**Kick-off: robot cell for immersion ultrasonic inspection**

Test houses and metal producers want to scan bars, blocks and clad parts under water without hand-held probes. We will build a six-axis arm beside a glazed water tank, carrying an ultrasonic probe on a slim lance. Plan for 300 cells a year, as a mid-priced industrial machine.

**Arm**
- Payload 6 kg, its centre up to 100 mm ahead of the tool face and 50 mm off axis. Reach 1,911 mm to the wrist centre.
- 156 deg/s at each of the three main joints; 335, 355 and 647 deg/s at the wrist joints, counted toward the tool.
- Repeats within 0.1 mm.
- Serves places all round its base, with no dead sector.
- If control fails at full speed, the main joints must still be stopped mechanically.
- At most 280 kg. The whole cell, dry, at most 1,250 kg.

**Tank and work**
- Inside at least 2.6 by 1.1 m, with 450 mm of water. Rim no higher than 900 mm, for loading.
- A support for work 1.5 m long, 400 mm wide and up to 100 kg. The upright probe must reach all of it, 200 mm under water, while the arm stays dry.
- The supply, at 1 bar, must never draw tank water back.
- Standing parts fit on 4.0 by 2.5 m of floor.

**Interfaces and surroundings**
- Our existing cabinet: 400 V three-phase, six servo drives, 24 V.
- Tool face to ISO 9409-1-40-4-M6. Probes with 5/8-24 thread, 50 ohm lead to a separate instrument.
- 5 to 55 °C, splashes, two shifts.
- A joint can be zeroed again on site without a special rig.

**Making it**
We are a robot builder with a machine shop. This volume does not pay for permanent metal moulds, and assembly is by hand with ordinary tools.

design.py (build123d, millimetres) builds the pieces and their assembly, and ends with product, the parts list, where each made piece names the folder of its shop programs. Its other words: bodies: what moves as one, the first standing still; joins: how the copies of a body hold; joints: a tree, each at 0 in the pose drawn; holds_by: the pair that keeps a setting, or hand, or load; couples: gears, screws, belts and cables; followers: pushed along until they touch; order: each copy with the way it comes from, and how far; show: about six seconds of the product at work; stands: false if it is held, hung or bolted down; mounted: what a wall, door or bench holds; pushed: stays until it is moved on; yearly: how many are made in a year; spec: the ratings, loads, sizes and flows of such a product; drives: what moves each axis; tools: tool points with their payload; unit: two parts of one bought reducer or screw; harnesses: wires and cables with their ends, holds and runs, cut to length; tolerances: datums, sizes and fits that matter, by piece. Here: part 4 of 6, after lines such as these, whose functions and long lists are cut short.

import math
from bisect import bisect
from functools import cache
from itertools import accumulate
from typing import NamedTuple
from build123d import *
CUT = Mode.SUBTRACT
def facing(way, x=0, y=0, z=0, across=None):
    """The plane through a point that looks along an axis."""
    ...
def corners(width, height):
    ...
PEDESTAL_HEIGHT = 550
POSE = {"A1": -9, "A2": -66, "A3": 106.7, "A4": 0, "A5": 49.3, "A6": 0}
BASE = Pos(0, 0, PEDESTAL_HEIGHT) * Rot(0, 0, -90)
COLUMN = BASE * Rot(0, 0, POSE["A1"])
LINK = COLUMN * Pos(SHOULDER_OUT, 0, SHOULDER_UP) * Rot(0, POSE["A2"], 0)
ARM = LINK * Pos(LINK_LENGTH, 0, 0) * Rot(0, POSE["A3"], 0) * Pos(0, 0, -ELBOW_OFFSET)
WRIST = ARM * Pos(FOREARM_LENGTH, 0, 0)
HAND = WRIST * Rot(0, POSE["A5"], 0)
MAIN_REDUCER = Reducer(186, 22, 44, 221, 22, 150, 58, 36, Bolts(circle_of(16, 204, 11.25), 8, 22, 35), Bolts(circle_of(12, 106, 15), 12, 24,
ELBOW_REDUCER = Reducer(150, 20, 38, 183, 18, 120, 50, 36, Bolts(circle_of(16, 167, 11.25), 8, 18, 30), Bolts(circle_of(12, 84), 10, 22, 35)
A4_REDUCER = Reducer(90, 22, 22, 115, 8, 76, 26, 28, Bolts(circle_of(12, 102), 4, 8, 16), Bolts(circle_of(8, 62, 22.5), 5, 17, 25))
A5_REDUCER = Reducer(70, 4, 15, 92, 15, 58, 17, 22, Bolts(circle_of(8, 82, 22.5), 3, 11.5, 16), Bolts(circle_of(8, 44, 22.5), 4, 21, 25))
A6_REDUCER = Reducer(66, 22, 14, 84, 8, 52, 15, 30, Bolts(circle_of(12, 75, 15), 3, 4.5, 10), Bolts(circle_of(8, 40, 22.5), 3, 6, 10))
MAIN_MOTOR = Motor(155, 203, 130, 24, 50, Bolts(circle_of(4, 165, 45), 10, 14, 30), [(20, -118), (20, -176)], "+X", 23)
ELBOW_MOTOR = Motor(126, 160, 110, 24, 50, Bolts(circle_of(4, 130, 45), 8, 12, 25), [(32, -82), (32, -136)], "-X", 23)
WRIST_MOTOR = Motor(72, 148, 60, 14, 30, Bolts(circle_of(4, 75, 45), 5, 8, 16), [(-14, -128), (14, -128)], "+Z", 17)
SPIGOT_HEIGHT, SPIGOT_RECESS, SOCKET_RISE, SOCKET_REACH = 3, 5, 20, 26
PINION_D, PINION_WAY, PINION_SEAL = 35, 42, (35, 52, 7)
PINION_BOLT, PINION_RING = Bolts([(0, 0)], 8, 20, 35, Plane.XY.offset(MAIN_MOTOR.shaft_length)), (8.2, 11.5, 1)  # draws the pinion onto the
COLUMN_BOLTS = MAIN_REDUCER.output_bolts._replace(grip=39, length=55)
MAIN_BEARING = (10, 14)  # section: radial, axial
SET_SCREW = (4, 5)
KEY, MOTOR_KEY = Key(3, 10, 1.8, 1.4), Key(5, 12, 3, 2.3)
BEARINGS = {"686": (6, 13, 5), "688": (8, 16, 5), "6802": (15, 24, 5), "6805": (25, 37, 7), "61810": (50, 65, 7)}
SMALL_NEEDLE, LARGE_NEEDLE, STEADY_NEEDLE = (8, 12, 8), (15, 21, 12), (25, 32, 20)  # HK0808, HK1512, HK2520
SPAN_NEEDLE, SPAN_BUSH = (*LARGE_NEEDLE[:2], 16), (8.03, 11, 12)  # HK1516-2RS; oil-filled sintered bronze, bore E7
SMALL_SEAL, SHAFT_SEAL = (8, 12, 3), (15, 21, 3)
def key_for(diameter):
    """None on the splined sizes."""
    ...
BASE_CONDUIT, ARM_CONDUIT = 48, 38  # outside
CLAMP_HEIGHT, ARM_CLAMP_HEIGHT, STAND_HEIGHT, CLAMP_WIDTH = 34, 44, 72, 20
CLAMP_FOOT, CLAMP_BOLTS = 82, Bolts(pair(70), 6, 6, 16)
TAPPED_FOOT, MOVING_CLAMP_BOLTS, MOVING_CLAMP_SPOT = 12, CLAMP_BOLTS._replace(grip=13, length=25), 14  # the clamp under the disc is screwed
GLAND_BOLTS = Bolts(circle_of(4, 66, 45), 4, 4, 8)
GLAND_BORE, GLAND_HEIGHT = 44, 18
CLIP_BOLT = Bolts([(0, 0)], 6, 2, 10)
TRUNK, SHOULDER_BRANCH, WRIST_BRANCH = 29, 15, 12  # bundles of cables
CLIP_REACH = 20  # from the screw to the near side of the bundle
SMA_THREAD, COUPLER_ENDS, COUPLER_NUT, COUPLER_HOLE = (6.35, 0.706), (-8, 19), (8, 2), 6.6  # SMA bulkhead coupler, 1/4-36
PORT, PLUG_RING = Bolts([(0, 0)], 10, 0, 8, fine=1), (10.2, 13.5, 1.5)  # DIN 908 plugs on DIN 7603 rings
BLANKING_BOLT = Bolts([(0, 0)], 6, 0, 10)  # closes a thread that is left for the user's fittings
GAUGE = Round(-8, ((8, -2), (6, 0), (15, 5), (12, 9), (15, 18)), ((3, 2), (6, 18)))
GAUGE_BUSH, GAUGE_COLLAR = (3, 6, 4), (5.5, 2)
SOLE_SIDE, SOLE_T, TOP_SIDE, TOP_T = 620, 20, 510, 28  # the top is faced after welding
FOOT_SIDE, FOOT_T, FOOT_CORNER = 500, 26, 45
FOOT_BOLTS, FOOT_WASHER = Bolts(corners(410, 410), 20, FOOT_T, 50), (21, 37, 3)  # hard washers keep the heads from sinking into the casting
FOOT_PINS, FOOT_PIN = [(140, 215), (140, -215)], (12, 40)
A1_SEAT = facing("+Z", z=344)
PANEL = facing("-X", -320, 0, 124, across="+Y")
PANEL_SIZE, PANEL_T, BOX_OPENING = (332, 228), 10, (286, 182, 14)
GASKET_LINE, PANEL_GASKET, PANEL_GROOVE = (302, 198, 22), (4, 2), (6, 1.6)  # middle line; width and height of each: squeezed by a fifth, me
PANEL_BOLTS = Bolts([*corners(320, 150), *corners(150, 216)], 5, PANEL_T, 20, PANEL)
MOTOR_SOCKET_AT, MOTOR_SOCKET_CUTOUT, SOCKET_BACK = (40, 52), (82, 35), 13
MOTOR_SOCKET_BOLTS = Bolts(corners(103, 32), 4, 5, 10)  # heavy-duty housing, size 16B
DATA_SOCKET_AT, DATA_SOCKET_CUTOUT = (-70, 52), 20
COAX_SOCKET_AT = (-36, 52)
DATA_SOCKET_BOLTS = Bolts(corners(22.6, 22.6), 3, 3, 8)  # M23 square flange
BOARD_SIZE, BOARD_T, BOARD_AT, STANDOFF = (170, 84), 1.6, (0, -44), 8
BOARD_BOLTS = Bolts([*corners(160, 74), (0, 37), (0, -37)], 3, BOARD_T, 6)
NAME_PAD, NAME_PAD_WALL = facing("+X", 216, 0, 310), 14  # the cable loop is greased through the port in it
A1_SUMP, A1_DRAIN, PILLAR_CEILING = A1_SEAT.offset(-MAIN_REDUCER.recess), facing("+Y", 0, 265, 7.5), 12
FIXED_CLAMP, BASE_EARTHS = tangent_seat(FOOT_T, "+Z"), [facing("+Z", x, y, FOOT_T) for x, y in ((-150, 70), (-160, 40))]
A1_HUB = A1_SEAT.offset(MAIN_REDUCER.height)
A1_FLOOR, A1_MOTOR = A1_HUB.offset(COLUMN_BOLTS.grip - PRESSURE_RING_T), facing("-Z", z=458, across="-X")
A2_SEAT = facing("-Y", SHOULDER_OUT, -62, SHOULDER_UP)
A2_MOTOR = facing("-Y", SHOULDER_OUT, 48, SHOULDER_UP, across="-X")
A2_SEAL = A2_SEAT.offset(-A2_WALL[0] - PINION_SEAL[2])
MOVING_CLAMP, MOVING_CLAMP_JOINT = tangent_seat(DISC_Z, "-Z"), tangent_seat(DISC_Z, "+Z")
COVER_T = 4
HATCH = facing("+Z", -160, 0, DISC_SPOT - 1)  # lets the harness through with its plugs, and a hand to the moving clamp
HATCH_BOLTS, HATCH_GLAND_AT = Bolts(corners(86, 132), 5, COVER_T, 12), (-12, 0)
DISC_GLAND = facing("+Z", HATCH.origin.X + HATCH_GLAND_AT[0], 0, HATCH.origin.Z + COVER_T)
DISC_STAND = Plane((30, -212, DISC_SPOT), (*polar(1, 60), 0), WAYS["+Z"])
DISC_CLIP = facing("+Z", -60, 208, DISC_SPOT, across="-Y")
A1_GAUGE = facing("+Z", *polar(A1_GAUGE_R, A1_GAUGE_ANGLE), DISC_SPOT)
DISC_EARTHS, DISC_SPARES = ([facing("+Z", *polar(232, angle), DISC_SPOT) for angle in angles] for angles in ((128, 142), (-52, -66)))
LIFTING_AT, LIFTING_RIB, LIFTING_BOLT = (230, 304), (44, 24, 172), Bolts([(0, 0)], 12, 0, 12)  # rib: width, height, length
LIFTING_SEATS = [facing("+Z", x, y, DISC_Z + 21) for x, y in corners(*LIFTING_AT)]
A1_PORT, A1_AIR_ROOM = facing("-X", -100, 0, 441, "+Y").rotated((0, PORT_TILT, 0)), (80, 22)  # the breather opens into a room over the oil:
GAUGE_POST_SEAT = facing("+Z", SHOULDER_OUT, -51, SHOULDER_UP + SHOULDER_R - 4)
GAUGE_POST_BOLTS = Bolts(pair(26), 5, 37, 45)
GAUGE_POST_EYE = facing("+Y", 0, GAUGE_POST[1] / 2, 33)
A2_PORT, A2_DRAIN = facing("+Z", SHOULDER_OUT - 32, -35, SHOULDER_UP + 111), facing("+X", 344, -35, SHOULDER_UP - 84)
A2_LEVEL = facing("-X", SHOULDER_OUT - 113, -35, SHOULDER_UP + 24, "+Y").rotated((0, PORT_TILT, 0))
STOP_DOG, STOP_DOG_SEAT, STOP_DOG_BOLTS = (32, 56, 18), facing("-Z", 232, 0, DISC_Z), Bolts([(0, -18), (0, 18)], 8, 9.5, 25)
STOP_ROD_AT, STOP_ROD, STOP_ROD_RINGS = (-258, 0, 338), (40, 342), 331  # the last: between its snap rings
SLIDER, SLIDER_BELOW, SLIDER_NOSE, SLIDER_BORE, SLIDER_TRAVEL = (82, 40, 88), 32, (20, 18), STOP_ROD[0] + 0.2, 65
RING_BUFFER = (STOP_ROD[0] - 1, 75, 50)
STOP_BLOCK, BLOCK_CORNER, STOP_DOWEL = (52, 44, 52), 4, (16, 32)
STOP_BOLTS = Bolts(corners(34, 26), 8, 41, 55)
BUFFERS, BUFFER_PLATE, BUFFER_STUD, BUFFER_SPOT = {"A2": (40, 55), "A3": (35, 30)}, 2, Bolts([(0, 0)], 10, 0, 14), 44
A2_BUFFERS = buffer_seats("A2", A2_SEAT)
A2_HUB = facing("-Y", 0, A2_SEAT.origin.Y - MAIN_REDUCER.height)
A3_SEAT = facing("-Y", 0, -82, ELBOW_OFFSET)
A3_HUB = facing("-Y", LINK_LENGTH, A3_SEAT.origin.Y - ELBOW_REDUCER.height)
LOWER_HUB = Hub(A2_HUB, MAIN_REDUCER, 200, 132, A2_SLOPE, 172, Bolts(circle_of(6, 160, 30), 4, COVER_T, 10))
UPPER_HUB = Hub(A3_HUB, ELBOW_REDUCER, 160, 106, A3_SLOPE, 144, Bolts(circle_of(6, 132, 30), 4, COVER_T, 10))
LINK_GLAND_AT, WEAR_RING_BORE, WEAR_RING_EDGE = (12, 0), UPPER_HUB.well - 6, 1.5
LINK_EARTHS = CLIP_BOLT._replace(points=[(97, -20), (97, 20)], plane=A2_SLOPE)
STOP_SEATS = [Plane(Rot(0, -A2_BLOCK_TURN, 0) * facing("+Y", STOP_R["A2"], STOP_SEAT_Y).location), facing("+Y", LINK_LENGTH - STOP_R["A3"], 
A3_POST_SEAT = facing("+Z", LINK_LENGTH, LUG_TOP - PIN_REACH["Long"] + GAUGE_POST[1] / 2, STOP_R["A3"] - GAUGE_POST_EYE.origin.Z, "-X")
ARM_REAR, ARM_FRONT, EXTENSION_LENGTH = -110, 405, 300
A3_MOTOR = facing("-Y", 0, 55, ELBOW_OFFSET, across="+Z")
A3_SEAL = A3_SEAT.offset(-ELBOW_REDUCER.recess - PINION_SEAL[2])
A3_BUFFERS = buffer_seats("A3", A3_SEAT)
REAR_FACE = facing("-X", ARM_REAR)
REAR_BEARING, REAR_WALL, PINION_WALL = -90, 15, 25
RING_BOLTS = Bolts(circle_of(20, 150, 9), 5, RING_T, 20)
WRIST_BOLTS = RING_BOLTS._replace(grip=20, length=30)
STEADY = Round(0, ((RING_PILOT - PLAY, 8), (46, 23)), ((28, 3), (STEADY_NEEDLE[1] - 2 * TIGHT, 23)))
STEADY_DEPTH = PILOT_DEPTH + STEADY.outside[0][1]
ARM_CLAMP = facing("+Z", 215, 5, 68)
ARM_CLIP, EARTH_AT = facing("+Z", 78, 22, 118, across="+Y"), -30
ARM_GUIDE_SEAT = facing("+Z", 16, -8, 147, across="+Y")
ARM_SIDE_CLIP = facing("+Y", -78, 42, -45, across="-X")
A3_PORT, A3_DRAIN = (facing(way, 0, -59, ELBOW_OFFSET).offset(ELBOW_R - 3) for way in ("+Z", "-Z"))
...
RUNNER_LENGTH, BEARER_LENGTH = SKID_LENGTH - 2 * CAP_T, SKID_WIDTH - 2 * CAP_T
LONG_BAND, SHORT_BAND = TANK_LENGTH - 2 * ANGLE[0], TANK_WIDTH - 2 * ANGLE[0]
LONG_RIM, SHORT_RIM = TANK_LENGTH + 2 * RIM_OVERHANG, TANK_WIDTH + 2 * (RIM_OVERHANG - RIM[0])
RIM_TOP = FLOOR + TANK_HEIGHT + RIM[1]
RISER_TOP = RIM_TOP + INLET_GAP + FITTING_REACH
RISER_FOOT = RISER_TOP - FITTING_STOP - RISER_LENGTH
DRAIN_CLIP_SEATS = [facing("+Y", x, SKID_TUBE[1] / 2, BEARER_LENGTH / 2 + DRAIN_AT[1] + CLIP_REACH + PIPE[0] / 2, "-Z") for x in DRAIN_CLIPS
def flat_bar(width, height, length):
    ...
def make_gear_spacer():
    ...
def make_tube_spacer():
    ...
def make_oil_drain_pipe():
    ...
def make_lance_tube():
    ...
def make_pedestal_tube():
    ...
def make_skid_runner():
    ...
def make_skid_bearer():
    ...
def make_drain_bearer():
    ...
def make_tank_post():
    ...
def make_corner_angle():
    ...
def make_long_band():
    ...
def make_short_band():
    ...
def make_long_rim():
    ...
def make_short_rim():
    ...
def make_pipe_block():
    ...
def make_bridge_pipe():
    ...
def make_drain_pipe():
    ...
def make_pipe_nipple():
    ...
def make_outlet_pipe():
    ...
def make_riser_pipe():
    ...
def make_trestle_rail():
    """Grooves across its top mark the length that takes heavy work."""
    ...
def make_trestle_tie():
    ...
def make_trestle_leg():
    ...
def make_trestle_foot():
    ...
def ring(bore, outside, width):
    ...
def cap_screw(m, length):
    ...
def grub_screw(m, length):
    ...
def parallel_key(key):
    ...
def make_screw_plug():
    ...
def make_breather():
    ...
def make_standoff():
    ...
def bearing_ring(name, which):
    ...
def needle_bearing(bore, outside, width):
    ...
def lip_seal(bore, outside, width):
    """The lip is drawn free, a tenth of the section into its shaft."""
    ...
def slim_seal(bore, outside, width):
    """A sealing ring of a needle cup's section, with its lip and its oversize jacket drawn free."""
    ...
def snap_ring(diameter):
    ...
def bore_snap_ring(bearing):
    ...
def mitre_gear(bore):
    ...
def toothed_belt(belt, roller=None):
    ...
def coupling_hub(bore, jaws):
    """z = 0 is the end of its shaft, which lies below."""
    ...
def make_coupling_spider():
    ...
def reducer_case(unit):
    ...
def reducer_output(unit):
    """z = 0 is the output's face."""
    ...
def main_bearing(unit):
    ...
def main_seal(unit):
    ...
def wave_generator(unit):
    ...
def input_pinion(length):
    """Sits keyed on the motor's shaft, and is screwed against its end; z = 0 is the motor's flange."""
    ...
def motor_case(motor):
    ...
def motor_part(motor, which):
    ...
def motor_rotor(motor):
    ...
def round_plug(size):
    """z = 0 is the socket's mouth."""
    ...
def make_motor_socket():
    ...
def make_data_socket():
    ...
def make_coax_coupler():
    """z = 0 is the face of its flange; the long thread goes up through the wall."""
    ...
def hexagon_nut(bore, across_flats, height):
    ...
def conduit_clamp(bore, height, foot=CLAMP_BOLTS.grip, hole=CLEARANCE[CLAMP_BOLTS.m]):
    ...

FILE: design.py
def make_wear_collar():
    with BuildPart() as collar:
        r = ARM_CONDUIT / 2
        turned(Plane.XY, [(r, 0), (42, 0, 4), (42, 20, 8), (r + 11, 30), (r + 7, 30), (r + 2, 12), (r, 4)])
    return collar.part


def flanged_gland(bore):
    with BuildPart() as gland:
        turned(Plane.XY, [(bore / 2, 0), (38, 0), (38, GLAND_BOLTS.grip), (27, GLAND_BOLTS.grip), (27, GLAND_HEIGHT, 2), (bore / 2, GLAND_HEIGHT, 2)])
        cleared(GLAND_BOLTS)
    return gland.part


def clip_eye(bundle):
    return facing("+Y", CLIP_REACH + bundle / 2, 0, bundle / 2 + CLIP_BOLT.grip)


def p_clip(bundle):
    with BuildPart() as clip:
        slab(facing("+Z", (CLIP_REACH + bundle / 2 - 8) / 2), CLIP_REACH + bundle / 2 + 8, 12, 0, CLIP_BOLT.grip, 3)
        rod(clip_eye(bundle), bundle + 3.8, -6, 6)
        rod(clip_eye(bundle), bundle, -6, 6, CUT)
        cleared(CLIP_BOLT)
    return clip.part


def buffer_pad(diameter, height):
    with BuildPart() as buffer:
        rod(Plane.XY, diameter, 0, height)
        fillet(buffer.faces().sort_by(Axis.Z)[-1].edges(), diameter / 12)
    return buffer.part


def stop_buffer(axis):
    diameter, length = BUFFERS[axis]
    return buffer_pad(diameter, length - BUFFER_PLATE)


def buffer_plate(axis):
    with BuildPart() as plate:
        rod(Plane.XY, BUFFERS[axis][0], 0, BUFFER_PLATE)
        rod(Plane.XY, BUFFER_STUD.m, -BUFFER_STUD.length, 0)
    return plate.part


def make_glazing_bead():
    """The silicone that the panes are bedded in: on the frame, under them and between them"""
    window, middle = TANK_HEIGHT - 2 * BAND[0], TANK_HEIGHT / 2
    with BuildPart() as bead:
        slab(Plane.XY, GLAZED_LENGTH, GLAZED_WIDTH, 0, GLASS_GAP + PANE_HEIGHT)
        slab(Plane.XY, INSIDE_LENGTH, INSIDE_WIDTH, 0, TANK_HEIGHT, mode=CUT)
        for side in (1, -1):
            slab(facing("+Z", 0, side * (INSIDE_WIDTH + GLASS_T) / 2), LONG_PANE, GLASS_T, GLASS_GAP, TANK_HEIGHT, mode=CUT)
            slab(facing("+Z", side * (INSIDE_LENGTH + GLASS_T) / 2), GLASS_T, SHORT_PANE, GLASS_GAP, TANK_HEIGHT, mode=CUT)
        slab(facing("+Y", z=middle), LONG_BAND, window, -TANK_WIDTH, TANK_WIDTH, mode=CUT)
        slab(facing("+X", z=middle), window, SHORT_BAND, -TANK_LENGTH, TANK_LENGTH, mode=CUT)
    return bead.part


def pipe_fitting(*ways):
    with BuildPart() as fitting:
        Sphere(FITTING_D / 2 - 1, rotation=(90, 0, -90))
        for way in ways:
            turned(facing(way), [(0, 13.5), (13, 13.5), (FITTING_D / 2, 22), (FITTING_D / 2, FITTING_REACH), (0, FITTING_REACH)])
        Sphere(FITTING_CHAMBER / 2, rotation=(90, 0, -90), mode=CUT)
        for way in ways:
            rod(facing(way), PIPE[0], FITTING_STOP, FITTING_REACH, CUT)
            rod(facing(way), FITTING_BORE, 12, FITTING_STOP, CUT)
    return fitting.part


def make_drain_valve():
    with BuildPart() as valve:
        add(pipe_fitting("+X", "-X"))
        rod(facing("-Y"), VALVE_STEM + 6, FITTING_CHAMBER / 2 + 0.5, FITTING_REACH)
        rod(facing("-Y"), VALVE_STEM + 0.1, 0, FITTING_REACH, CUT)
    return valve.part


def make_valve_handle():
    """Ball, stem and lever; the valve is open with the lever along the pipe."""
    with BuildPart() as handle:
        Sphere(FITTING_CHAMBER / 2 - 0.05, rotation=(0, 90, 0))
        rod(facing("-Y"), VALVE_STEM, 0, FITTING_REACH)
        rod(facing("+X"), FITTING_BORE, -FITTING_STOP, FITTING_STOP, CUT)
        slab(facing("-Y", -35), 110, 20, FITTING_REACH, FITTING_REACH + 7, 8)
    return handle.part


def make_gusset():
    """The corner lies along y; the legs run along x and z."""
    leg, width, wall = GUSSET
    with BuildPart() as gusset:
        extrude(outline([(0, 0), (leg, 0), (leg, wall + 2), (wall + 2, leg), (0, leg)], Plane.XZ), width / 2, both=True)
        slab(facing("+Z", wall + leg / 2), leg, width - 8, wall, leg, mode=CUT)
        extrude(outline([(14, 14, 3), (56, 14, 3), (14, 56, 3)], Plane.XZ), width, both=True, mode=CUT)
        for way in ("+Z", "+X"):
            cleared(GUSSET_BOLT.on(facing(way)))
    return gusset.part


def make_slot_nut():
    """z = 0 is the profile's face."""
    with BuildPart() as nut:
        slab(Plane.XY, 22, SLOT[2] - 2, -SLOT[1] - 4.5, -SLOT[1])
        slab(Plane.XY, 22, SLOT[0] - 0.4, -SLOT[1], -1)
        rod(Plane.XY, GUSSET_BOLT.m, -10, 0, CUT)
    return nut.part


def make_pipe_clip():
    (width, breadth, mouth), height = PIPE_CLIP, PIPE_CLIP_HEIGHT
    with BuildPart() as clip:
        slab(Plane.XY, width, 0.6 * breadth, 0, height)
        rod(facing("+X", z=height), breadth, -width / 2, width / 2)
        rod(facing("+X", z=height), PIPE[0], -width, width, CUT)
        slab(Plane.XY, width, mouth, height, height + breadth, mode=CUT)
        cleared(PIPE_CLIP_BOLT, sink=height)
    return clip.part


def make_floor_outlet():
    bore, end, (diameter, _, length), seat = PIPE[0] / 2 - PIPE[1], DRAIN_Z + FITTING_STOP - FLOOR, OUTLET_THREAD, OUTLET_SQUEEZED
    with BuildPart() as outlet:
        turned(Plane.XY, [(bore, end), (PIPE[0] / 2, end), (PIPE[0] / 2, -length), (diameter / 2, -length), (diameter / 2, seat), (50, seat), (48, seat + 6), (bore, seat + 6)])
    return outlet.part


def make_hose_tail():
    r = PIPE[0] / 2
    barbs = [point for z in (-18, -28, -38) for point in ((12.5, z), (13.5, z))]
    with BuildPart() as tail:
        turned(Plane.XY, [(9.5, 0), (r, 0), (r, FITTING_STOP), (FITTING_D / 2, FITTING_STOP), (FITTING_D / 2, -4), (12.5, -8), *barbs, (12, -48), (9.5, -48)])
    return tail.part


def make_rail_cap():
    with BuildPart() as cap:
        slab(Plane.XY, PROFILE, PROFILE, 0, END_CAP_T, 3)
        rod(Plane.XY, PROFILE_CORE + 0.1, -10, 0)
    return cap.part


def make_angle_specimen():
    with BuildPart() as specimen:
        extrude(outline(ANGLE_SPECIMEN, Plane.XZ), 20, both=True)
    return specimen.part


def make_pointer():
    with BuildPart() as pointer:
        turned(Plane.XY, [(0, 0), (POINTER[0] / 2, 0), (POINTER[0] / 2, 4), (0.5, POINTER[1]), (0, POINTER[1])])
    return pointer.part


def make_search_tube():
    diameter, length = SEARCH_TUBE
    with BuildPart() as search_tube:
        rod(Plane.XY, LANCE[0], -12, 0)
        rod(Plane.XY, diameter, 0, length - 16)
        rod(Plane.XY, 20, length - 16, length)
        rod(Plane.XY, UHF_THREAD[0], length - 10, length, CUT)
        rod(radial(LEAD_SOCKET, 0, "-Y"), 6, 0, diameter / 2 + 5)
    return search_tube.part


def make_probe():
    with BuildPart() as probe:
        turned(Plane.XY, [(0, -9), (UHF_THREAD[0] / 2, -9), (UHF_THREAD[0] / 2, 0), (10, 0), (10, 40), (8, 43), (8, PROBE_LENGTH, 1), (0, PROBE_LENGTH)])
    return probe.part


# ================================================================ places
def on(frame, plane):
    return frame * plane.location


def screws(frame, bolts):
    return [on(frame, at(bolts.plane.offset(bolts.grip), *point)) * cap_screw(bolts.m, bolts.length) for point in bolts.points]


def screws_at(frames, bolts):
    return [screw for frame in frames for screw in screws(frame, bolts)]


def each(frames, piece):
    return [frame * piece for frame in frames]


def up(z):
    return Pos(0, 0, z)


def flipped(z):
    """A pulley between z and z + its width, with its flange at the far side."""
    return over(z + PULLEY_WIDTH)


def set_screw_place(shaft, radius, z):
    return on(shaft, radial(z, radius + SET_SCREW[1]))


def over(z):
    return up(z) * Rot(180, 0, 0)


def plug_places(frames, motor):
    return [on(frame, facing(motor.socket_way, x, motor.side / 2 + SOCKET_RISE, z).offset(SOCKET_REACH)) for frame in frames for x, z in motor.sockets]


def main_bearing_places(frames, unit):
    return [frame * up(z) for frame in frames for z in (2 - unit.below, unit.above - MAIN_BEARING[1] - 10)]


main_cases, main_outputs = [on(BASE, A1_SEAT), on(COLUMN, A2_SEAT)], [on(COLUMN, A1_HUB), on(LINK, A2_HUB)]
elbow_case, elbow_output = on(ARM, A3_SEAT), on(LINK, A3_HUB)
main_motors, elbow_motor = [on(COLUMN, A1_MOTOR), on(COLUMN, A2_MOTOR)], on(ARM, A3_MOTOR)
wrist_motors = [on(ARM, seat) for seat in (A4_MOTOR, A5_MOTOR, A6_MOTOR)]
wrist_rotors = [frame * Rot(0, 0, -90) for frame in wrist_motors]
large_plugs = plug_places(main_motors, MAIN_MOTOR) + plug_places([elbow_motor], ELBOW_MOTOR)
small_plugs = plug_places(wrist_motors, WRIST_MOTOR)
panel = on(BASE, PANEL)
motor_socket, data_socket = (panel * Pos(*centre, PANEL_T) for centre in (MOTOR_SOCKET_AT, DATA_SOCKET_AT))
board = panel * Pos(*BOARD_AT, -STANDOFF) * Rot(180, 0, 0)
link_covers = [on(LINK, hub.slope) for hub in (LOWER_HUB, UPPER_HUB)]
link_gland = link_covers[0] * Pos(*LINK_GLAND_AT, COVER_T)
loop_clamps = [on(BASE, FIXED_CLAMP), on(COLUMN, MOVING_CLAMP)]
disc_gland, disc_stand, arm_clamp = on(COLUMN, DISC_GLAND), on(COLUMN, DISC_STAND), on(ARM, ARM_CLAMP)
disc_clip, arm_clip, side_clip = on(COLUMN, DISC_CLIP), on(ARM, ARM_CLIP), on(ARM, ARM_SIDE_CLIP)
# One wire to a screw: the forearm's, then the one that comes and the one that goes on at base, column and link arm
earths = [arm_clip * Pos(EARTH_AT, 0, 0), *(on(BASE, seat) for seat in BASE_EARTHS), *(on(COLUMN, seat) for seat in DISC_EARTHS), *(link_covers[0] * Pos(point) for point in LINK_EARTHS.points)]
tank_earth = TANK * Pos(*BONDING_AT, FLOOR)
hatch, stop_dog, stop_rod = on(COLUMN, HATCH), on(COLUMN, STOP_DOG_SEAT), on(BASE, facing("+Y", *STOP_ROD_AT))
buffers = [on(frame, seat) for frame, seats in ((COLUMN, A2_BUFFERS), (ARM, A3_BUFFERS)) for seat in seats]
a5_buffers = [on(WRIST, seat) for seat in A5_BUFFER_SEATS]
stop_blocks = [on(LINK, seat) for seat in STOP_SEATS]
extension, wrist_housing = on(ARM, facing("+X", ARM_FRONT)), on(WRIST, WRIST_SEAT)
gauge_posts, gauge_bracket = [on(COLUMN, GAUGE_POST_SEAT), on(LINK, A3_POST_SEAT), on(WRIST, A5_POST_SEAT)], on(wrist_housing, A4_BRACKET_SEAT)
gauges = [on(COLUMN, A1_GAUGE), on(gauge_bracket, A4_GAUGE), *(on(post, GAUGE_POST_EYE) for post in gauge_posts)]
spares = [on(frame, seat) for frame, seats in ((COLUMN, DISC_SPARES), (WRIST, FORK_SPARES)) for seat in seats]
# A1 is filled to its carrier's face, under an air room with a breather. A2 and A3 are filled until oil shows at their level plugs, which leaves
# over a quarter of air: 0.3 bar at 70 C, of the 0.5 that the seals bear. The wrist's three cases are greased
ports = [on(BASE, NAME_PAD), on(COLUMN, A2_PORT), on(ARM, A3_PORT), on(ARM, A3_DRAIN), on(wrist_housing, A4_PORT), on(HAND, HAND_PORT), on(WRIST, FORK_PORT),
         on(COLUMN, A2_LEVEL), on(COLUMN, A2_DRAIN), on(BASE, A1_DRAIN), on(ARM, A3_LEVEL)]
breather, lifting_seats = on(COLUMN, A1_PORT), [on(COLUMN, seat) for seat in LIFTING_SEATS]
guides = [on(ARM, ARM_GUIDE_SEAT), on(WRIST, WRIST_GUIDE_SEAT)]
couplers = [panel * Pos(COAX_SOCKET_AT), on(guides[0], GUIDE_COUPLER)]
carrier, motor_plates = on(ARM, REAR_FACE), {axis: on(ARM, seat) for axis, seat in PLATE_SEATS.items()}

a4_tube, a5_tube, a6_shaft = on(ARM, facing("+X", A4_PLANE)), on(ARM, facing("+X", A5_TUBE_REAR, across="-Z")), on(ARM, facing("+X", A6_SHAFT_REAR, across="-Y"))
steady = on(ARM, facing("+X", ARM_FRONT - STEADY_DEPTH))
roller_posts = {axis: on(WRIST, roller.bolt.plane) for axis, roller in ROLLERS.items()}
a5_cross, a6_cross = (on(WRIST, facing("-Y", x)) for x in (A5_CROSS, A6_CROSS))
a5_input, a6_sleeve, a6_input = on(WRIST, facing("-Y", across="-X")), on(WRIST, facing("-Y", across="-X")) * Rot(0, 0, -360 / MITRE_TEETH), on(HAND, facing("+X")) * Rot(0, 0, -POSE["A5"])
cartridges = [frame * up(CARTRIDGE_SEAT) for frame in (a5_cross, a6_cross, on(HAND, facing("-Y")))] + [on(HAND, facing("+X", NOSE_SEAT))]
shaft_bearings = [frame * up(z) for frame, shape in zip(cartridges, [CARTRIDGE] * 3 + [NOSE_CARTRIDGE]) for z in (shape.start, shape.inside[1][1])]
shaft_bearings.append(on(WRIST, A4_HUB) * up(WRIST_HUB.inside[1][1]))
motor_pulley_z = A4_PLANE - A4_MOTOR.origin.X
belt_z = (PULLEY_WIDTH - BELT_WIDTH) / 2
tool = on(HAND, TOOL_FACE)
hubs = {body: [(shaft, *key) for key in keys] for body, shaft, keys in (
    ("A4 rotor", wrist_rotors[0], [(WRIST_MOTOR.shaft, motor_pulley_z + PULLEY_SCREW_Z)]),
    ("A5 rotor", wrist_rotors[1], [(WRIST_MOTOR.shaft, motor_pulley_z + PULLEY_SCREW_Z)]),
    ("A4 tube", a4_tube, A4_TUBE_HUBS), ("A5 tube", a5_tube, A5_TUBE_HUBS), ("A6 rotor", a6_shaft, A6_SHAFT_KEYS),
    ("A5 cross shaft", a5_cross, CROSS_SHAFT_HUBS), ("A6 cross shaft", a6_cross, SHORT_SHAFT_HUBS), ("A6 sleeve", a6_sleeve, SHORT_SHAFT_HUBS),
    ("A5 input", a5_input, A5_SHAFT_KEYS[:1]), ("A6 input", a6_input, A6_STUB_HUBS))}
hubs["A6 rotor"].append((wrist_rotors[2], WRIST_MOTOR.shaft, WRIST_MOTOR.shaft_length - A6_SHAFT_KEYS[0][1]))
# Every hub drives by a spline or a key, and is held along its shaft by a set screw on a tooth or on the key's back
set_screws = {body: [set_screw_place(shaft, d / 2 + (key.width - key.in_shaft if (key := key_for(d)) else 0), z) for shaft, d, z in seats] for body, seats in hubs.items()}
keys = {(body, k): on(shaft, key_floor(d, z)) for body, seats in hubs.items() for k, (shaft, d, z) in enumerate(seats) if key_for(d) is KEY}
keys["A5 input", 1] = on(a5_input, key_floor(*A5_SHAFT_KEYS[1]))  # the wave generator is held along its shaft by its unit
lance_screws = [set_screw_place(tool, LANCE[0] / 2, z) for z in ADAPTER_SCREWS + [HOLDER_START + z for z in HOLDER_SCREWS]]
shaft_seals = [*(frame * up(CARTRIDGE.inside[1][1] - SHAFT_SEAL[2] - 1) for frame in cartridges[:3]), on(WRIST, A4_HUB) * over(WRIST_HUB.inside[1][1] - 12), on(WRIST, A4_HUB) * over(-9)]

SIDES = (-1, 1)
runners = [on(TANK, facing("+X", -RUNNER_LENGTH / 2, k * (SKID_WIDTH - SKID_TUBE[0]) / 2, SKID_TUBE[1] / 2)) for k in (-1, 0, 1)]
bearers = [on(TANK, facing("+Y", k * BEARER_PITCH, -BEARER_LENGTH / 2, 1.5 * SKID_TUBE[1])) for k in range(-2, 3)]
band_levels = (FLOOR + BAND[0] / 2, FLOOR + TANK_HEIGHT - BAND[0] / 2)
rim_level = FLOOR + TANK_HEIGHT + RIM[1] / 2
drain_valve = TANK * Pos(VALVE_X, DRAIN_AT[1], DRAIN_Z)
floor_outlet, drain_clips = TANK * Pos(*DRAIN_AT, FLOOR), [on(bearers[0], seat) for seat in DRAIN_CLIP_SEATS]
short_rims = [on(TANK, facing("+Y", s * (LONG_RIM - RIM[0]) / 2, -SHORT_RIM / 2, rim_level)) for s in SIDES]
clip_plate = on(TANK, facing("-Y", CLIP_PLATE_X, PIPE_CLIP_HEIGHT, RIM_TOP))
pipe_clips = [clip_plate * Pos(point) * Rot(0, 0, turn) for point, turn in zip(PIPE_CLIP_POINTS, (0, 90))]
pipe_blocks = [TANK * Pos(OUTLET_X, NEAR_BLOCK_Y, PIPE_BLOCK[1] / 2) * Rot(0, 0, NEAR_BLOCK_SKEW) * facing("+Y").location,
               on(TANK, facing("+X", OUTLET_X, FAR_BLOCK_Y, PIPE_BLOCK[0] / 2))]
legs = [TANK * Pos(x, y, FLOOR + TRESTLE_FOOT[2]) for y in RAILS_Y for x in LEGS_X]
rails = [on(TANK, facing("+X", RAIL_START, y, TRESTLE_TOP - PROFILE / 2)) for y in RAILS_Y]
gussets = [on(leg, facing("-Z", side * PROFILE / 2, -SLOT_OFFSET, LEG_LENGTH, way)) for leg in legs for side, way in zip(SIDES, ("-X", "+X"))]
gussets += [on(TANK, facing(way, x + side * PROFILE / 2, y + inward * PROFILE / 2, TRESTLE_TOP - SLOT_OFFSET, along))
            for y, inward, way in zip(RAILS_Y, (1, -1), ("+Y", "-Y")) for x, side, along in zip(LEGS_X, (1, -1), ("+X", "-X"))]
gusset_faces = [on(gusset, facing(way)) for gusset in gussets for way in ("+Z", "+X")]
probe_spot = Pos(tool.position.X, tool.position.Y, TRESTLE_TOP)

if __name__ == "__main__":
    assembly = Compound(children=[
        BASE * up(-PEDESTAL_HEIGHT) * make_pedestal_sole(),  # Pedestal sole
        BASE * up(SOLE_T - PEDESTAL_HEIGHT) * make_pedestal_tube(),  # Pedestal tube
        BASE * up(-TOP_T) * make_pedestal_top(),  # Pedestal top
        *each([BASE * Pos(x, y, -FOOT_PIN[1] / 2) for x, y in FOOT_PINS], ring(0, *FOOT_PIN)),  # Foot pin
        BASE * make_base(),  # Base
        *each([BASE * Pos(x, y, FOOT_T) for x, y in FOOT_BOLTS.points], ring(*FOOT_WASHER)),  # Foot washer
        *screws(BASE * up(FOOT_WASHER[2]), FOOT_BOLTS),  # Foot screw
        BASE * make_oil_drain_pipe(),  # Oil drain pipe
        stop_rod * up(-STOP_ROD[1] / 2) * make_stop_rod(),  # Stop rod
        *each([stop_rod * up(STOP_ROD_RINGS / 2), stop_rod * over(-STOP_ROD_RINGS / 2)], snap_ring(STOP_ROD[0])),  # Rod snap ring
        *each([stop_rod * up(SLIDER_TRAVEL + SLIDER[1] / 2), stop_rod * over(-SLIDER_TRAVEL - SLIDER[1] / 2)], ring(*RING_BUFFER)),  # Ring buffer
        BASE * Pos(STOP_ROD_AT) * up(-SLIDER_BELOW) * make_stop_slider(),  # Stop slider
        panel * up(PANEL_GROOVE[1] - PANEL_GASKET[1]) * make_panel_gasket(),  # Panel gasket
        panel * make_connector_panel(),  # Connector panel
        *screws(BASE, PANEL_BOLTS),  # Panel screw
        motor_socket * make_motor_socket(),  # Motor socket
        data_socket * make_data_socket(),  # Data socket
        *each(couplers, make_coax_coupler()),  # Coax coupler
        *each([frame * up(wall) for frame, wall in zip(couplers, (PANEL_T, GUIDE_T))], hexagon_nut(SMA_THREAD[0], *COUPLER_NUT)),  # Coupler nut
        *each([board * Pos(x, y, -STANDOFF) for x, y in BOARD_BOLTS.points], make_standoff()),  # Standoff
        board * make_resolver_board(),  # Resolver board
        *screws(board, BOARD_BOLTS),  # Board screw
        *screws(motor_socket, MOTOR_SOCKET_BOLTS),  # Motor socket screw
        *screws(data_socket, DATA_SOCKET_BOLTS),  # Data socket screw

        *each(main_cases, reducer_case(MAIN_REDUCER)),  # Main reducer case
        *each(main_outputs, reducer_output(MAIN_REDUCER)),  # Main reducer carrier
        *each(main_bearing_places(main_cases, MAIN_REDUCER), main_bearing(MAIN_REDUCER)),  # Main reducer bearing
        *each([case * up(MAIN_REDUCER.above - 9) for case in main_cases], main_seal(MAIN_REDUCER)),  # Main reducer seal
        main_motors[0] * input_pinion(93),  # A1 reducer pinion
        main_motors[1] * input_pinion(145),  # A2 reducer pinion
        *screws_at(main_cases, MAIN_REDUCER.case_bolts),  # Main case screw
        *each([on(COLUMN, A1_FLOOR), on(LINK, LOWER_HUB.ring_seat)], make_main_pressure_ring()),  # Main pressure ring
        *screws(main_outputs[0], COLUMN_BOLTS),  # Column carrier screw
        *screws(main_outputs[1], MAIN_REDUCER.output_bolts),  # Main carrier screw
        *each([on(motor, PINION_BOLT.plane.offset(PINION_BOLT.grip - PINION_RING[2])) for motor in (*main_motors, elbow_motor)], ring(*PINION_RING)),  # Pinion screw ring
        *screws_at([*main_motors, elbow_motor], PINION_BOLT),  # Pinion screw
        COLUMN * make_column(),  # Column
        *each(main_motors, motor_case(MAIN_MOTOR)),  # Main motor case
        *each(main_motors, motor_part(MAIN_MOTOR, "stator")),  # Main motor stator
        *each(main_motors, motor_part(MAIN_MOTOR, "brake")),  # Main motor brake
        *each(main_motors, motor_part(MAIN_MOTOR, "resolver")),  # Main motor resolver
        *each(main_motors, motor_rotor(MAIN_MOTOR)),  # Main motor rotor
        *screws_at(main_motors, motor_bolts(MAIN_MOTOR, Plane.XY)),  # Main motor screw
        *each([on(COLUMN, A1_FLOOR) * up(-PINION_SEAL[2]), *(seat * over(PINION_SEAL[2]) for seat in (on(ARM, A3_SEAL), on(COLUMN, A2_SEAL)))], lip_seal(*PINION_SEAL)),  # Pinion seal
        stop_dog * make_stop_dog(),  # Stop dog
        *screws(stop_dog, STOP_DOG_BOLTS),  # Stop dog screw
        hatch * make_hatch_cover(),  # Hatch cover
        *screws(hatch, HATCH_BOLTS),  # Hatch screw

        LINK * make_link_arm(),  # Link arm
        link_covers[0] * make_link_cover(),  # Link cover
        link_covers[1] * make_wear_ring(),  # Wear ring
        *screws(link_covers[0], LOWER_HUB.cover_bolts) + screws(link_covers[1], UPPER_HUB.cover_bolts),  # Link cover screw
        *each(stop_blocks, make_stop_block()),  # Stop block
        *screws_at(stop_blocks, STOP_BOLTS),  # Stop block screw
        *each([frame * up(-STOP_DOWEL[1] / 2) for frame in (*stop_blocks, stop_dog)], ring(0, *STOP_DOWEL)),  # Stop dowel
        *each([seat * up(BUFFER_PLATE) for seat in buffers[:2]], stop_buffer("A2")),  # Stop buffer
        *each(buffers[:2], buffer_plate("A2")),  # Buffer plate
        *each([seat * up(BUFFER_PLATE) for seat in buffers[2:]], stop_buffer("A3")),  # Elbow buffer
        *each(buffers[2:], buffer_plate("A3")),  # Elbow buffer plate

        elbow_case * reducer_case(ELBOW_REDUCER),  # Elbow reducer case
        elbow_output * reducer_output(ELBOW_REDUCER),  # Elbow reducer carrier
        *each(main_bearing_places([elbow_case], ELBOW_REDUCER), main_bearing(ELBOW_REDUCER)),  # Elbow reducer bearing
        elbow_case * up(ELBOW_REDUCER.above - 9) * main_seal(ELBOW_REDUCER),  # Elbow reducer seal
        elbow_motor * input_pinion(168),  # A3 reducer pinion
        *screws(elbow_case, ELBOW_REDUCER.case_bolts),  # Elbow case screw
        on(LINK, UPPER_HUB.ring_seat) * make_elbow_pressure_ring(),  # Elbow pressure ring
        *screws(elbow_output, ELBOW_REDUCER.output_bolts),  # Elbow carrier screw
        ARM * make_arm_housing(),  # Arm housing
        elbow_motor * motor_case(ELBOW_MOTOR),  # Elbow motor case
        elbow_motor * motor_part(ELBOW_MOTOR, "stator"),  # Elbow motor stator
        elbow_motor * motor_part(ELBOW_MOTOR, "brake"),  # Elbow motor brake
        elbow_motor * motor_part(ELBOW_MOTOR, "resolver"),  # Elbow motor resolver
        elbow_motor * motor_rotor(ELBOW_MOTOR),  # Elbow motor rotor
        *screws(elbow_motor, motor_bolts(ELBOW_MOTOR, Plane.XY)),  # Elbow motor screw
        steady * make_shaft_steady(),  # Shaft steady
        steady * up(STEADY.inside[0][1]) * needle_bearing(*STEADY_NEEDLE),  # Steady bearing
        extension * make_extension(),  # Extension
        *screws(extension, RING_BOLTS),  # Extension screw

        carrier * make_motor_carrier(),  # Motor carrier
        *screws(carrier, CARRIER_BOLTS),  # Motor carrier screw
        *each([carrier * Pos(x, y, -CARRIER_PIN[1] / 2) for x, y in CARRIER_PINS], ring(0, *CARRIER_PIN)),  # Carrier pin
        motor_plates["A4"] * make_a4_motor_plate(),  # A4 motor plate
        motor_plates["A5"] * make_a5_motor_plate(),  # A5 motor plate
        *each([plate * Pos(*point, PLATE_T[axis]) for axis, plate in motor_plates.items() for point in PLATE_BOLTS[axis].points], ring(*PLATE_WASHER)),  # Plate washer
        *screws(motor_plates["A4"], PLATE_BOLTS["A4"]),  # A4 plate screw
        *screws(motor_plates["A5"], PLATE_BOLTS["A5"]),  # A5 plate screw
        *each([on(plate, radial(PLATE_T[axis] - FOAM_TAPE[0] / 2, CARRIER_SIDE / 2)) for axis, plate in motor_plates.items()], flat_bar(FOAM_TAPE[0], CARRIER_SIDE - 2 * BLOCK_CORNER, FOAM_TAPE[1])),  # Long foam strip
        *each([on(motor_plates["A5"], facing("+X", CARRIER_SIDE / 2, s * (BELT_CHANNEL[0] + FOAM_TAPE[0]) / 2, BELT_CHANNEL[1] / 2)) for s in SIDES], flat_bar(BELT_CHANNEL[1], *FOAM_TAPE)),  # Short foam strip
        *each(wrist_motors, motor_case(WRIST_MOTOR)),  # Wrist motor case
        *each(wrist_motors, motor_part(WRIST_MOTOR, "stator")),  # Wrist motor stator
        *each(wrist_motors, motor_part(WRIST_MOTOR, "brake")),  # Wrist motor brake
        *each(wrist_motors, motor_part(WRIST_MOTOR, "resolver")),  # Wrist motor resolver
        *each(wrist_rotors, motor_rotor(WRIST_MOTOR)),  # Wrist motor rotor
        *screws_at(wrist_motors, motor_bolts(WRIST_MOTOR, Plane.XY)),  # Wrist motor screw
        *each([rotor * up(motor_pulley_z) for rotor in wrist_rotors[:2]], make_motor_pulley()),  # Motor pulley
        a4_tube * flipped(0) * make_outer_tube_pulley(),  # Outer tube pulley
        a5_tube * flipped(OVERHANG) * make_middle_tube_pulley(),  # Middle tube pulley
        *each([a6_cross * up(INNER_BELT), a6_sleeve * flipped(INNER_BELT)], make_wrist_pulley()),  # Wrist pulley
        *each([a4_tube * up(belt_z), a5_tube * up(OVERHANG + belt_z)], toothed_belt(REAR_BELT)),  # Rear belt
        wrist_rotors[2] * up(WRIST_MOTOR.shaft_length) * coupling_hub(WRIST_MOTOR.shaft, (90, 270)),  # Coupling motor hub
        a6_shaft * up(COUPLING_HUB - (COUPLING[1] + SPIDER[2]) / 2) * make_coupling_spider(),  # Coupling spider
        a6_shaft * over(0) * coupling_hub(A6_SHAFT_D, (0, 180)),  # Coupling shaft hub
        a4_tube * make_a4_drive_tube(),  # A4 drive tube
        a5_tube * make_a5_drive_tube(),  # A5 drive tube
        a6_shaft * make_a6_drive_shaft(),  # A6 drive shaft
        a4_tube * up(OUTER_TUBE.inside[0][1]) * needle_bearing(*LARGE_NEEDLE),  # Large needle bearing
        *each([a5_tube, a5_tube * up(A5_TUBE_LENGTH - SEALED_CUP), a6_sleeve * up(SHORT_SLEEVE.end - SEALED_CUP)], needle_bearing(*SMALL_NEEDLE)),  # Small needle bearing
        *each([a5_tube * over(A5_TUBE_LENGTH), a6_sleeve * up(SHORT_SLEEVE.end - SMALL_SEAL[2])], slim_seal(*SMALL_SEAL)),  # Small seal
        *each(shaft_seals, slim_seal(*SHAFT_SEAL)),  # Shaft seal
        a4_tube * up(A4_SPAN_CUP) * needle_bearing(*SPAN_NEEDLE),  # Span bearing
        *each([a5_tube * up(z) for z in A5_SPAN_BUSHES], ring(*SPAN_BUSH)),  # Span bush
        *each([a5_tube * (up(z) if way > 0 else over(z)) for z, way in A5_TUBE_RINGS], snap_ring(A5_TUBE[0])),  # Tube snap ring
        on(WRIST, A4_HUB) * up(HUB_BEARING_END) * make_tube_spacer(),  # Tube spacer
        on(WRIST, A4_HUB) * up(HUB_BEARING_END) * bore_snap_ring("6802"),  # Bore snap ring
        *each([a6_shaft * (up(z) if way > 0 else over(z)) for z, way in A6_SHAFT_RINGS], snap_ring(A6_SHAFT_D)),  # Shaft snap ring
        a6_shaft * up(A6_APEX - MITRE_TOE) * make_gear_spacer(),  # Gear spacer
        *each(keys.values(), parallel_key(KEY)),  # Key
        on(ARM, facing("+X", REAR_BEARING)) * bearing_ring("6805", "outer"),  # Rear bearing outer ring
        on(ARM, facing("+X", REAR_BEARING)) * bearing_ring("6805", "inner"),  # Rear bearing inner ring

        wrist_housing * make_wrist_housing(),  # Wrist housing
        *screws(wrist_housing, WRIST_BOLTS),  # Wrist housing screw
        on(WRIST, A4_SEAT) * reducer_case(A4_REDUCER),  # A4 reducer case
        on(WRIST, A4_HUB) * reducer_output(A4_REDUCER),  # A4 reducer output
        on(WRIST, A4_SEAT) * wave_generator(A4_REDUCER),  # A4 wave generator
        *screws(on(WRIST, A4_SEAT), A4_REDUCER.case_bolts),  # A4 case screw
        *screws(on(WRIST, A4_HUB), A4_REDUCER.output_bolts),  # A4 output screw
        wrist_housing * up(WRIST_HOUSING.inside[1][1]) * lip_seal(*HUB_SEAL),  # Hub seal
        on(WRIST, A4_HUB) * make_wrist_hub(),  # Wrist hub
        on(WRIST, A4_HUB) * ring(*SEAL_TRACK),  # Seal track
        WRIST * make_fork(),  # Fork
        *screws(WRIST, FORK_BOLTS),  # Fork screw
        on(WRIST, NOSE_BEARING) * bearing_ring("688", "outer"),  # Nose bearing outer ring
        on(WRIST, NOSE_BEARING) * bearing_ring("688", "inner"),  # Nose bearing inner ring
        on(WRIST, NOSE_BEARING) * up(BEARINGS["688"][2]) * bore_snap_ring("688"),  # Nose snap ring
        on(WRIST, NOSE_BEARING.offset(8.5)) * ring(0, *SEALING_CAP),  # Sealing cap
        *each(a5_buffers, buffer_pad(*A5_BUFFER)),  # A5 buffer
        *each(cartridges[:3], make_bearing_cartridge()),  # Bearing cartridge
        *screws_at(cartridges[:3], CARTRIDGE_BOLTS),  # Bearing cartridge screw
        cartridges[3] * make_nose_cartridge(),  # Nose cartridge
        *screws(cartridges[3], NOSE_CARTRIDGE_BOLTS),  # Nose cartridge screw
        *each(shaft_bearings, bearing_ring("6802", "outer")),  # Shaft bearing outer ring
        *each(shaft_bearings, bearing_ring("6802", "inner")),  # Shaft bearing inner ring
        a5_cross * make_cross_shaft(),  # Cross shaft
        a6_cross * make_short_cross_shaft(),  # Short cross shaft
        a6_sleeve * make_sleeve_shaft(),  # Sleeve shaft
        a5_input * make_a5_input_shaft(),  # A5 input shaft
        a6_input * make_a6_input_shaft(),  # A6 input shaft
        *each([a5_cross, a6_cross, a6_sleeve, a6_input, on(WRIST, facing("-X", A5_CROSS, across="-Z"))], mitre_gear(A5_TUBE[0])),  # Mitre gear
        on(WRIST, facing("-X", A6_CROSS, across="-Y")) * mitre_gear(A6_SHAFT_D),  # Inner mitre gear
        a5_cross * up(OUTER_BELT) * make_small_pulley(),  # Small pulley
        a5_input * flipped(OUTER_BELT) * make_large_pulley(),  # Large pulley
        a5_cross * up(OUTER_BELT + belt_z) * toothed_belt(A5_BELT, ROLLERS["A5"]),  # A5 belt
        a6_cross * up(INNER_BELT + belt_z) * toothed_belt(A6_BELT, ROLLERS["A6"]),  # A6 belt
        roller_posts["A5"] * make_a5_roller_post(),  # A5 roller post
        roller_posts["A6"] * make_a6_roller_post(),  # A6 roller post
        *each([roller_posts[axis] * up(roller.post.outside[0][1]) for axis, roller in ROLLERS.items()], ring(*ROLLER)),  # Belt roller
        *screws(WRIST, ROLLERS["A5"].bolt),  # A5 roller screw
        *screws(WRIST, ROLLERS["A6"].bolt),  # A6 roller screw
        on(WRIST, BELT_FACE) * make_belt_cover_gasket(),  # Belt cover gasket
        on(WRIST, BELT_FACE.offset(GASKET_GAP)) * make_belt_cover(),  # Belt cover
        *screws(WRIST, BELT_COVER_BOLTS),  # Belt cover screw
        on(WRIST, CHEEK_BEARING) * bearing_ring("61810", "outer"),  # Cheek bearing outer ring

        on(WRIST, CHEEK_BEARING) * bearing_ring("61810", "inner"),  # Cheek bearing inner ring
        on(WRIST, A5_CAP_SEAT) * make_a5_cap(),  # A5 cap
        on(WRIST, A5_CAP_SEAT.offset(CAP_BEARING)) * bearing_ring("686", "outer"),  # Cap bearing outer ring
        on(WRIST, A5_CAP_SEAT.offset(CAP_BEARING)) * bearing_ring("686", "inner"),  # Cap bearing inner ring
        on(WRIST, A5_CAP_SEAT) * over(CAP_BEARING) * bore_snap_ring("686"),  # Cap snap ring

        HAND * make_hand(),  # Hand
        on(HAND, A5_SEAT) * reducer_case(A5_REDUCER),  # A5 reducer case
        on(WRIST, A5_HUB) * reducer_output(A5_REDUCER),  # A5 reducer output
        on(WRIST, A5_SEAT) * Rot(0, 0, 180) * wave_generator(A5_REDUCER),  # A5 wave generator
        *screws(on(HAND, A5_SEAT), A5_REDUCER.case_bolts),  # A5 case screw
        *screws(on(WRIST, A5_HUB), A5_REDUCER.output_bolts),  # A5 output screw
        on(HAND, A6_SEAT) * reducer_case(A6_REDUCER),  # A6 reducer case
        on(HAND, A6_HUB) * reducer_output(A6_REDUCER),  # A6 reducer output
        a6_input * up(A6_SEAT.origin.X) * wave_generator(A6_REDUCER),  # A6 wave generator
        *screws(on(HAND, A6_SEAT), A6_REDUCER.case_bolts) + screws(on(HAND, A6_HUB), A6_REDUCER.output_bolts),  # A6 screw
        on(HAND, A6_HUB) * make_tool_flange(),  # Tool flange

        tool * Pos(*TOOL_DOWEL_AT, -TOOL_DOWEL[1] / 2) * ring(0, *TOOL_DOWEL),  # Tool dowel
        tool * make_tool_adapter(),  # Tool adapter
        *screws(tool, TOOL_BOLTS),  # Tool screw
        tool * up(LANCE_START) * make_lance_tube(),  # Lance tube
        tool * up(HOLDER_START) * make_probe_holder(),  # Probe holder
        tool * up(SEARCH_TUBE_START) * make_search_tube(),  # Search tube
        tool * up(SEARCH_TUBE_START + SEARCH_TUBE[1]) * make_probe(),  # Probe
        *each(sum(set_screws.values(), []), grub_screw(*SET_SCREW)),  # Set screw
        *each(lance_screws, grub_screw(*SET_SCREW)),  # Lance set screw

        *each(gauge_posts, make_gauge_post()),  # Gauge post
        *screws_at(gauge_posts, GAUGE_POST_BOLTS),  # Gauge post screw
        gauge_bracket * make_gauge_bracket(),  # Gauge bracket
        *screws(gauge_bracket, A4_BRACKET_BOLTS),  # Gauge bracket screw
        *each(gauges, make_zeroing_gauge()),  # Zeroing gauge
        *each(gauges[:2], make_short_gauge_pin()),  # Short gauge pin
        *each(gauges[2:], make_long_gauge_pin()),  # Long gauge pin
        *each([gauge * up(GAUGE.inside[0][1]) for gauge in gauges], make_gauge_spring()),  # Gauge spring
        *each([gauge * up(GAUGE.end - GAUGE_BUSH[2]) for gauge in gauges], ring(*GAUGE_BUSH)),  # Gauge bush
        *screws_at(spares, BLANKING_BOLT),  # Blanking screw
        *each(lifting_seats, grub_screw(LIFTING_BOLT.m, LIFTING_BOLT.length)),  # Lifting thread screw
        breather * up(PLUG_RING[2]) * make_breather(),  # Breather
        *each([*ports, breather], ring(*PLUG_RING)),  # Plug ring
        *each([port * up(PLUG_RING[2]) for port in ports], make_screw_plug()),  # Screw plug
        *each(large_plugs, round_plug(23)),  # Large plug
        *each(small_plugs, round_plug(17)),  # Small plug
        loop_clamps[0] * conduit_clamp(BASE_CONDUIT, CLAMP_HEIGHT),  # Loop clamp
        loop_clamps[1] * conduit_clamp(BASE_CONDUIT, CLAMP_HEIGHT, TAPPED_FOOT, CLAMP_BOLTS.m),  # Moving loop clamp
        *screws(COLUMN, MOVING_CLAMP_BOLTS.on(MOVING_CLAMP_JOINT)),  # Moving clamp screw
        disc_stand * conduit_clamp(ARM_CONDUIT, STAND_HEIGHT),  # Conduit stand
        arm_clamp * conduit_clamp(ARM_CONDUIT, ARM_CLAMP_HEIGHT),  # Arm clamp
        on(arm_clamp, facing("-Y", 0, -CLAMP_WIDTH / 2, ARM_CLAMP_HEIGHT)) * make_wear_collar(),  # Wear collar
        *screws_at([loop_clamps[0], disc_stand, arm_clamp], CLAMP_BOLTS),  # Clamp screw
        disc_gland * flanged_gland(TRUNK),  # Disc gland
        link_gland * flanged_gland(ARM_CONDUIT),  # Conduit gland
        *screws_at([disc_gland, link_gland], GLAND_BOLTS),  # Gland screw
        disc_clip * p_clip(SHOULDER_BRANCH),  # Disc clip
        arm_clip * p_clip(ARM_CONDUIT),  # Conduit clip
        side_clip * p_clip(WRIST_BRANCH),  # Side clip
        *screws_at([disc_clip, arm_clip, side_clip], CLIP_BOLT),  # Clip screw
        *each([*earths, tank_earth], ring(6.4, 11, CLIP_BOLT.grip)),  # Earth lock washer
        *screws_at(earths, CLIP_BOLT),  # Earth screw
        *screws(tank_earth, BONDING_BOLT),  # Bonding screw
        guides[0] * make_arm_cable_guide(),  # Arm cable guide
        guides[1] * make_wrist_cable_guide(),  # Wrist cable guide
        *screws_at(guides, GUIDE_BOLTS),  # Guide screw

        *each(runners, make_skid_runner()),  # Skid runner
        bearers[0] * make_drain_bearer(),  # Drain bearer
        *each(bearers[1:], make_skid_bearer()),  # Skid bearer
        *each([beam * up(z) for beams, length in ((runners, RUNNER_LENGTH), (bearers, BEARER_LENGTH)) for beam in beams for z in (-CAP_T, length)], make_tube_end_plate()),  # Tube end plate
        TANK * up(FLOOR - FLOOR_T - MAT_T) * make_bedding_mat(),  # Bedding mat
        TANK * up(FLOOR - FLOOR_T) * make_tank_floor(),  # Tank floor
        *each([TANK * Pos(x, y, FLOOR) * Rot(0, 0, 180 + 90 * k) for k, (x, y) in enumerate(corners(TANK_LENGTH, TANK_WIDTH))], make_corner_angle()),  # Corner angle
        *each([on(TANK, facing("+X", -LONG_BAND / 2, s * (TANK_WIDTH - BAND[1]) / 2, z)) for z in band_levels for s in SIDES], make_long_band()),  # Long band
        *each([on(TANK, facing("+Y", s * (TANK_LENGTH - BAND[1]) / 2, -SHORT_BAND / 2, z, "+Z")) for z in band_levels for s in SIDES], make_short_band()),  # Short band
        *each([TANK * Pos(k * POST_PITCH, s * (TANK_WIDTH + POST[1]) / 2, FLOOR) for s in SIDES for k in (-1, 0, 1)], make_tank_post()),  # Tank post
        *each([on(TANK, facing("+X", -LONG_RIM / 2, s * (SHORT_RIM + RIM[0]) / 2, rim_level, "+Y")) for s in SIDES], make_long_rim()),  # Long rim
        *each(short_rims, make_short_rim()),  # Short rim
        clip_plate * make_clip_plate(),  # Clip plate
        *each([TANK * Pos(0, s * ((GLAZED_WIDTH - GLASS_T) / 2 - GLASS_GAP), FLOOR + GLASS_GAP) for s in SIDES], flat_bar(LONG_PANE, GLASS_T, PANE_HEIGHT)),  # Long pane
        *each([TANK * Pos(s * (INSIDE_LENGTH + GLASS_T) / 2, 0, FLOOR + GLASS_GAP) for s in SIDES], flat_bar(GLASS_T, SHORT_PANE, PANE_HEIGHT)),  # Short pane
        TANK * up(FLOOR) * make_glazing_bead(),  # Glazing bead

        floor_outlet * make_floor_outlet(),  # Floor outlet
        floor_outlet * ring(*OUTLET_GASKET),  # Outlet gasket
        floor_outlet * over(-FLOOR_T) * hexagon_nut(OUTLET_THREAD[0], *OUTLET_NUT),  # Outlet nut
        *each(drain_clips, p_clip(PIPE[0])),  # Drain clip
        *screws_at(drain_clips, CLIP_BOLT),  # Drain clip screw
        *each([on(TANK, facing("+Z", *DRAIN_AT, DRAIN_Z, "-X")), on(TANK, facing("+Y", OUTLET_X, DRAIN_AT[1], DRAIN_Z)),
               *(on(TANK, facing("-Z", x, 0, RISER_TOP, way)) for x, way in zip(BRIDGE_X, ("+X", "-X")))], pipe_fitting("+X", "+Z")),  # Pipe elbow
        on(TANK, facing("-X", DRAIN_AT[0] - FITTING_STOP, DRAIN_AT[1], DRAIN_Z)) * make_drain_pipe(),  # Drain pipe
        drain_valve * make_drain_valve(),  # Drain valve
        drain_valve * make_valve_handle(),  # Valve handle
        on(drain_valve, facing("-X", -FITTING_REACH)) * over(0) * hexagon_nut(FITTING_D, FITTING_D + 6, 16),  # Valve union
        on(drain_valve, facing("-X", -FITTING_STOP)) * make_pipe_nipple(),  # Pipe nipple
        on(TANK, facing("+Y", OUTLET_X, DRAIN_AT[1] + FITTING_STOP, DRAIN_Z)) * make_outlet_pipe(),  # Outlet pipe
        *each([block * up(-PIPE_BLOCK[2] / 2) for block in pipe_blocks], make_pipe_block()),  # Pipe block
        on(TANK, facing("+X", BRIDGE_X[0] + FITTING_STOP, 0, RISER_TOP)) * make_bridge_pipe(),  # Bridge pipe
        *each(pipe_clips, make_pipe_clip()),  # Pipe clip
        *screws_at(pipe_clips, PIPE_CLIP_BOLT),  # Pipe clip screw
        TANK * Pos(BRIDGE_X[1], 0, RISER_FOOT) * make_riser_pipe(),  # Riser pipe
        TANK * Pos(BRIDGE_X[1], 0, RISER_FOOT) * make_hose_tail(),  # Hose tail

        *each([leg * Rot(180, 0, 0) for leg in legs], make_trestle_foot()),  # Trestle foot
        *screws_at([leg * Rot(180, 0, 0) for leg in legs], TRESTLE_FOOT_BOLT),  # Trestle foot screw
        *each(legs, make_trestle_leg()),  # Trestle leg
        *each(rails, make_trestle_rail()),  # Trestle rail
        *each([rail * end for rail in rails for end in (over(0), up(RAIL_LENGTH))], make_rail_cap()),  # Rail cap
        *each([on(TANK, facing("+Y", x, RAILS_Y[0] + PROFILE / 2, TRESTLE_TOP - PROFILE / 2)) for x in LEGS_X], make_trestle_tie()),  # Trestle tie
        *each(gussets, make_gusset()),  # Gusset
        *each([face * Pos(GUSSET_BOLT.points[0]) for face in gusset_faces], make_slot_nut()),  # Slot nut
        *screws_at(gusset_faces, GUSSET_BOLT),  # Gusset screw
        TANK * Pos(*STAND_AT, FLOOR) * make_specimen_stand(),  # Specimen stand
        TANK * Pos(*STAND_AT, FLOOR + STAND[2][1] + STAND_T) * make_angle_specimen(),  # Angle specimen
        TANK * Pos(POINTER_X, RAILS_Y[1], TRESTLE_TOP) * make_pointer(),  # Pointer
        probe_spot * flat_bar(*COUPON),  # Reference plate
        probe_spot * up(COUPON[2]) * ring(0, *SPECIMEN),  # Reference block
        TANK * Pos(*CLAD_BAR_AT, TRESTLE_TOP) * flat_bar(*CLAD_BAR),  # Clad bar
        *each([TANK * Pos(x, y, FLOOR) for x, y in CLAD_BLOCKS_AT], flat_bar(*CLAD_BLOCK)),  # Clad block
    ])
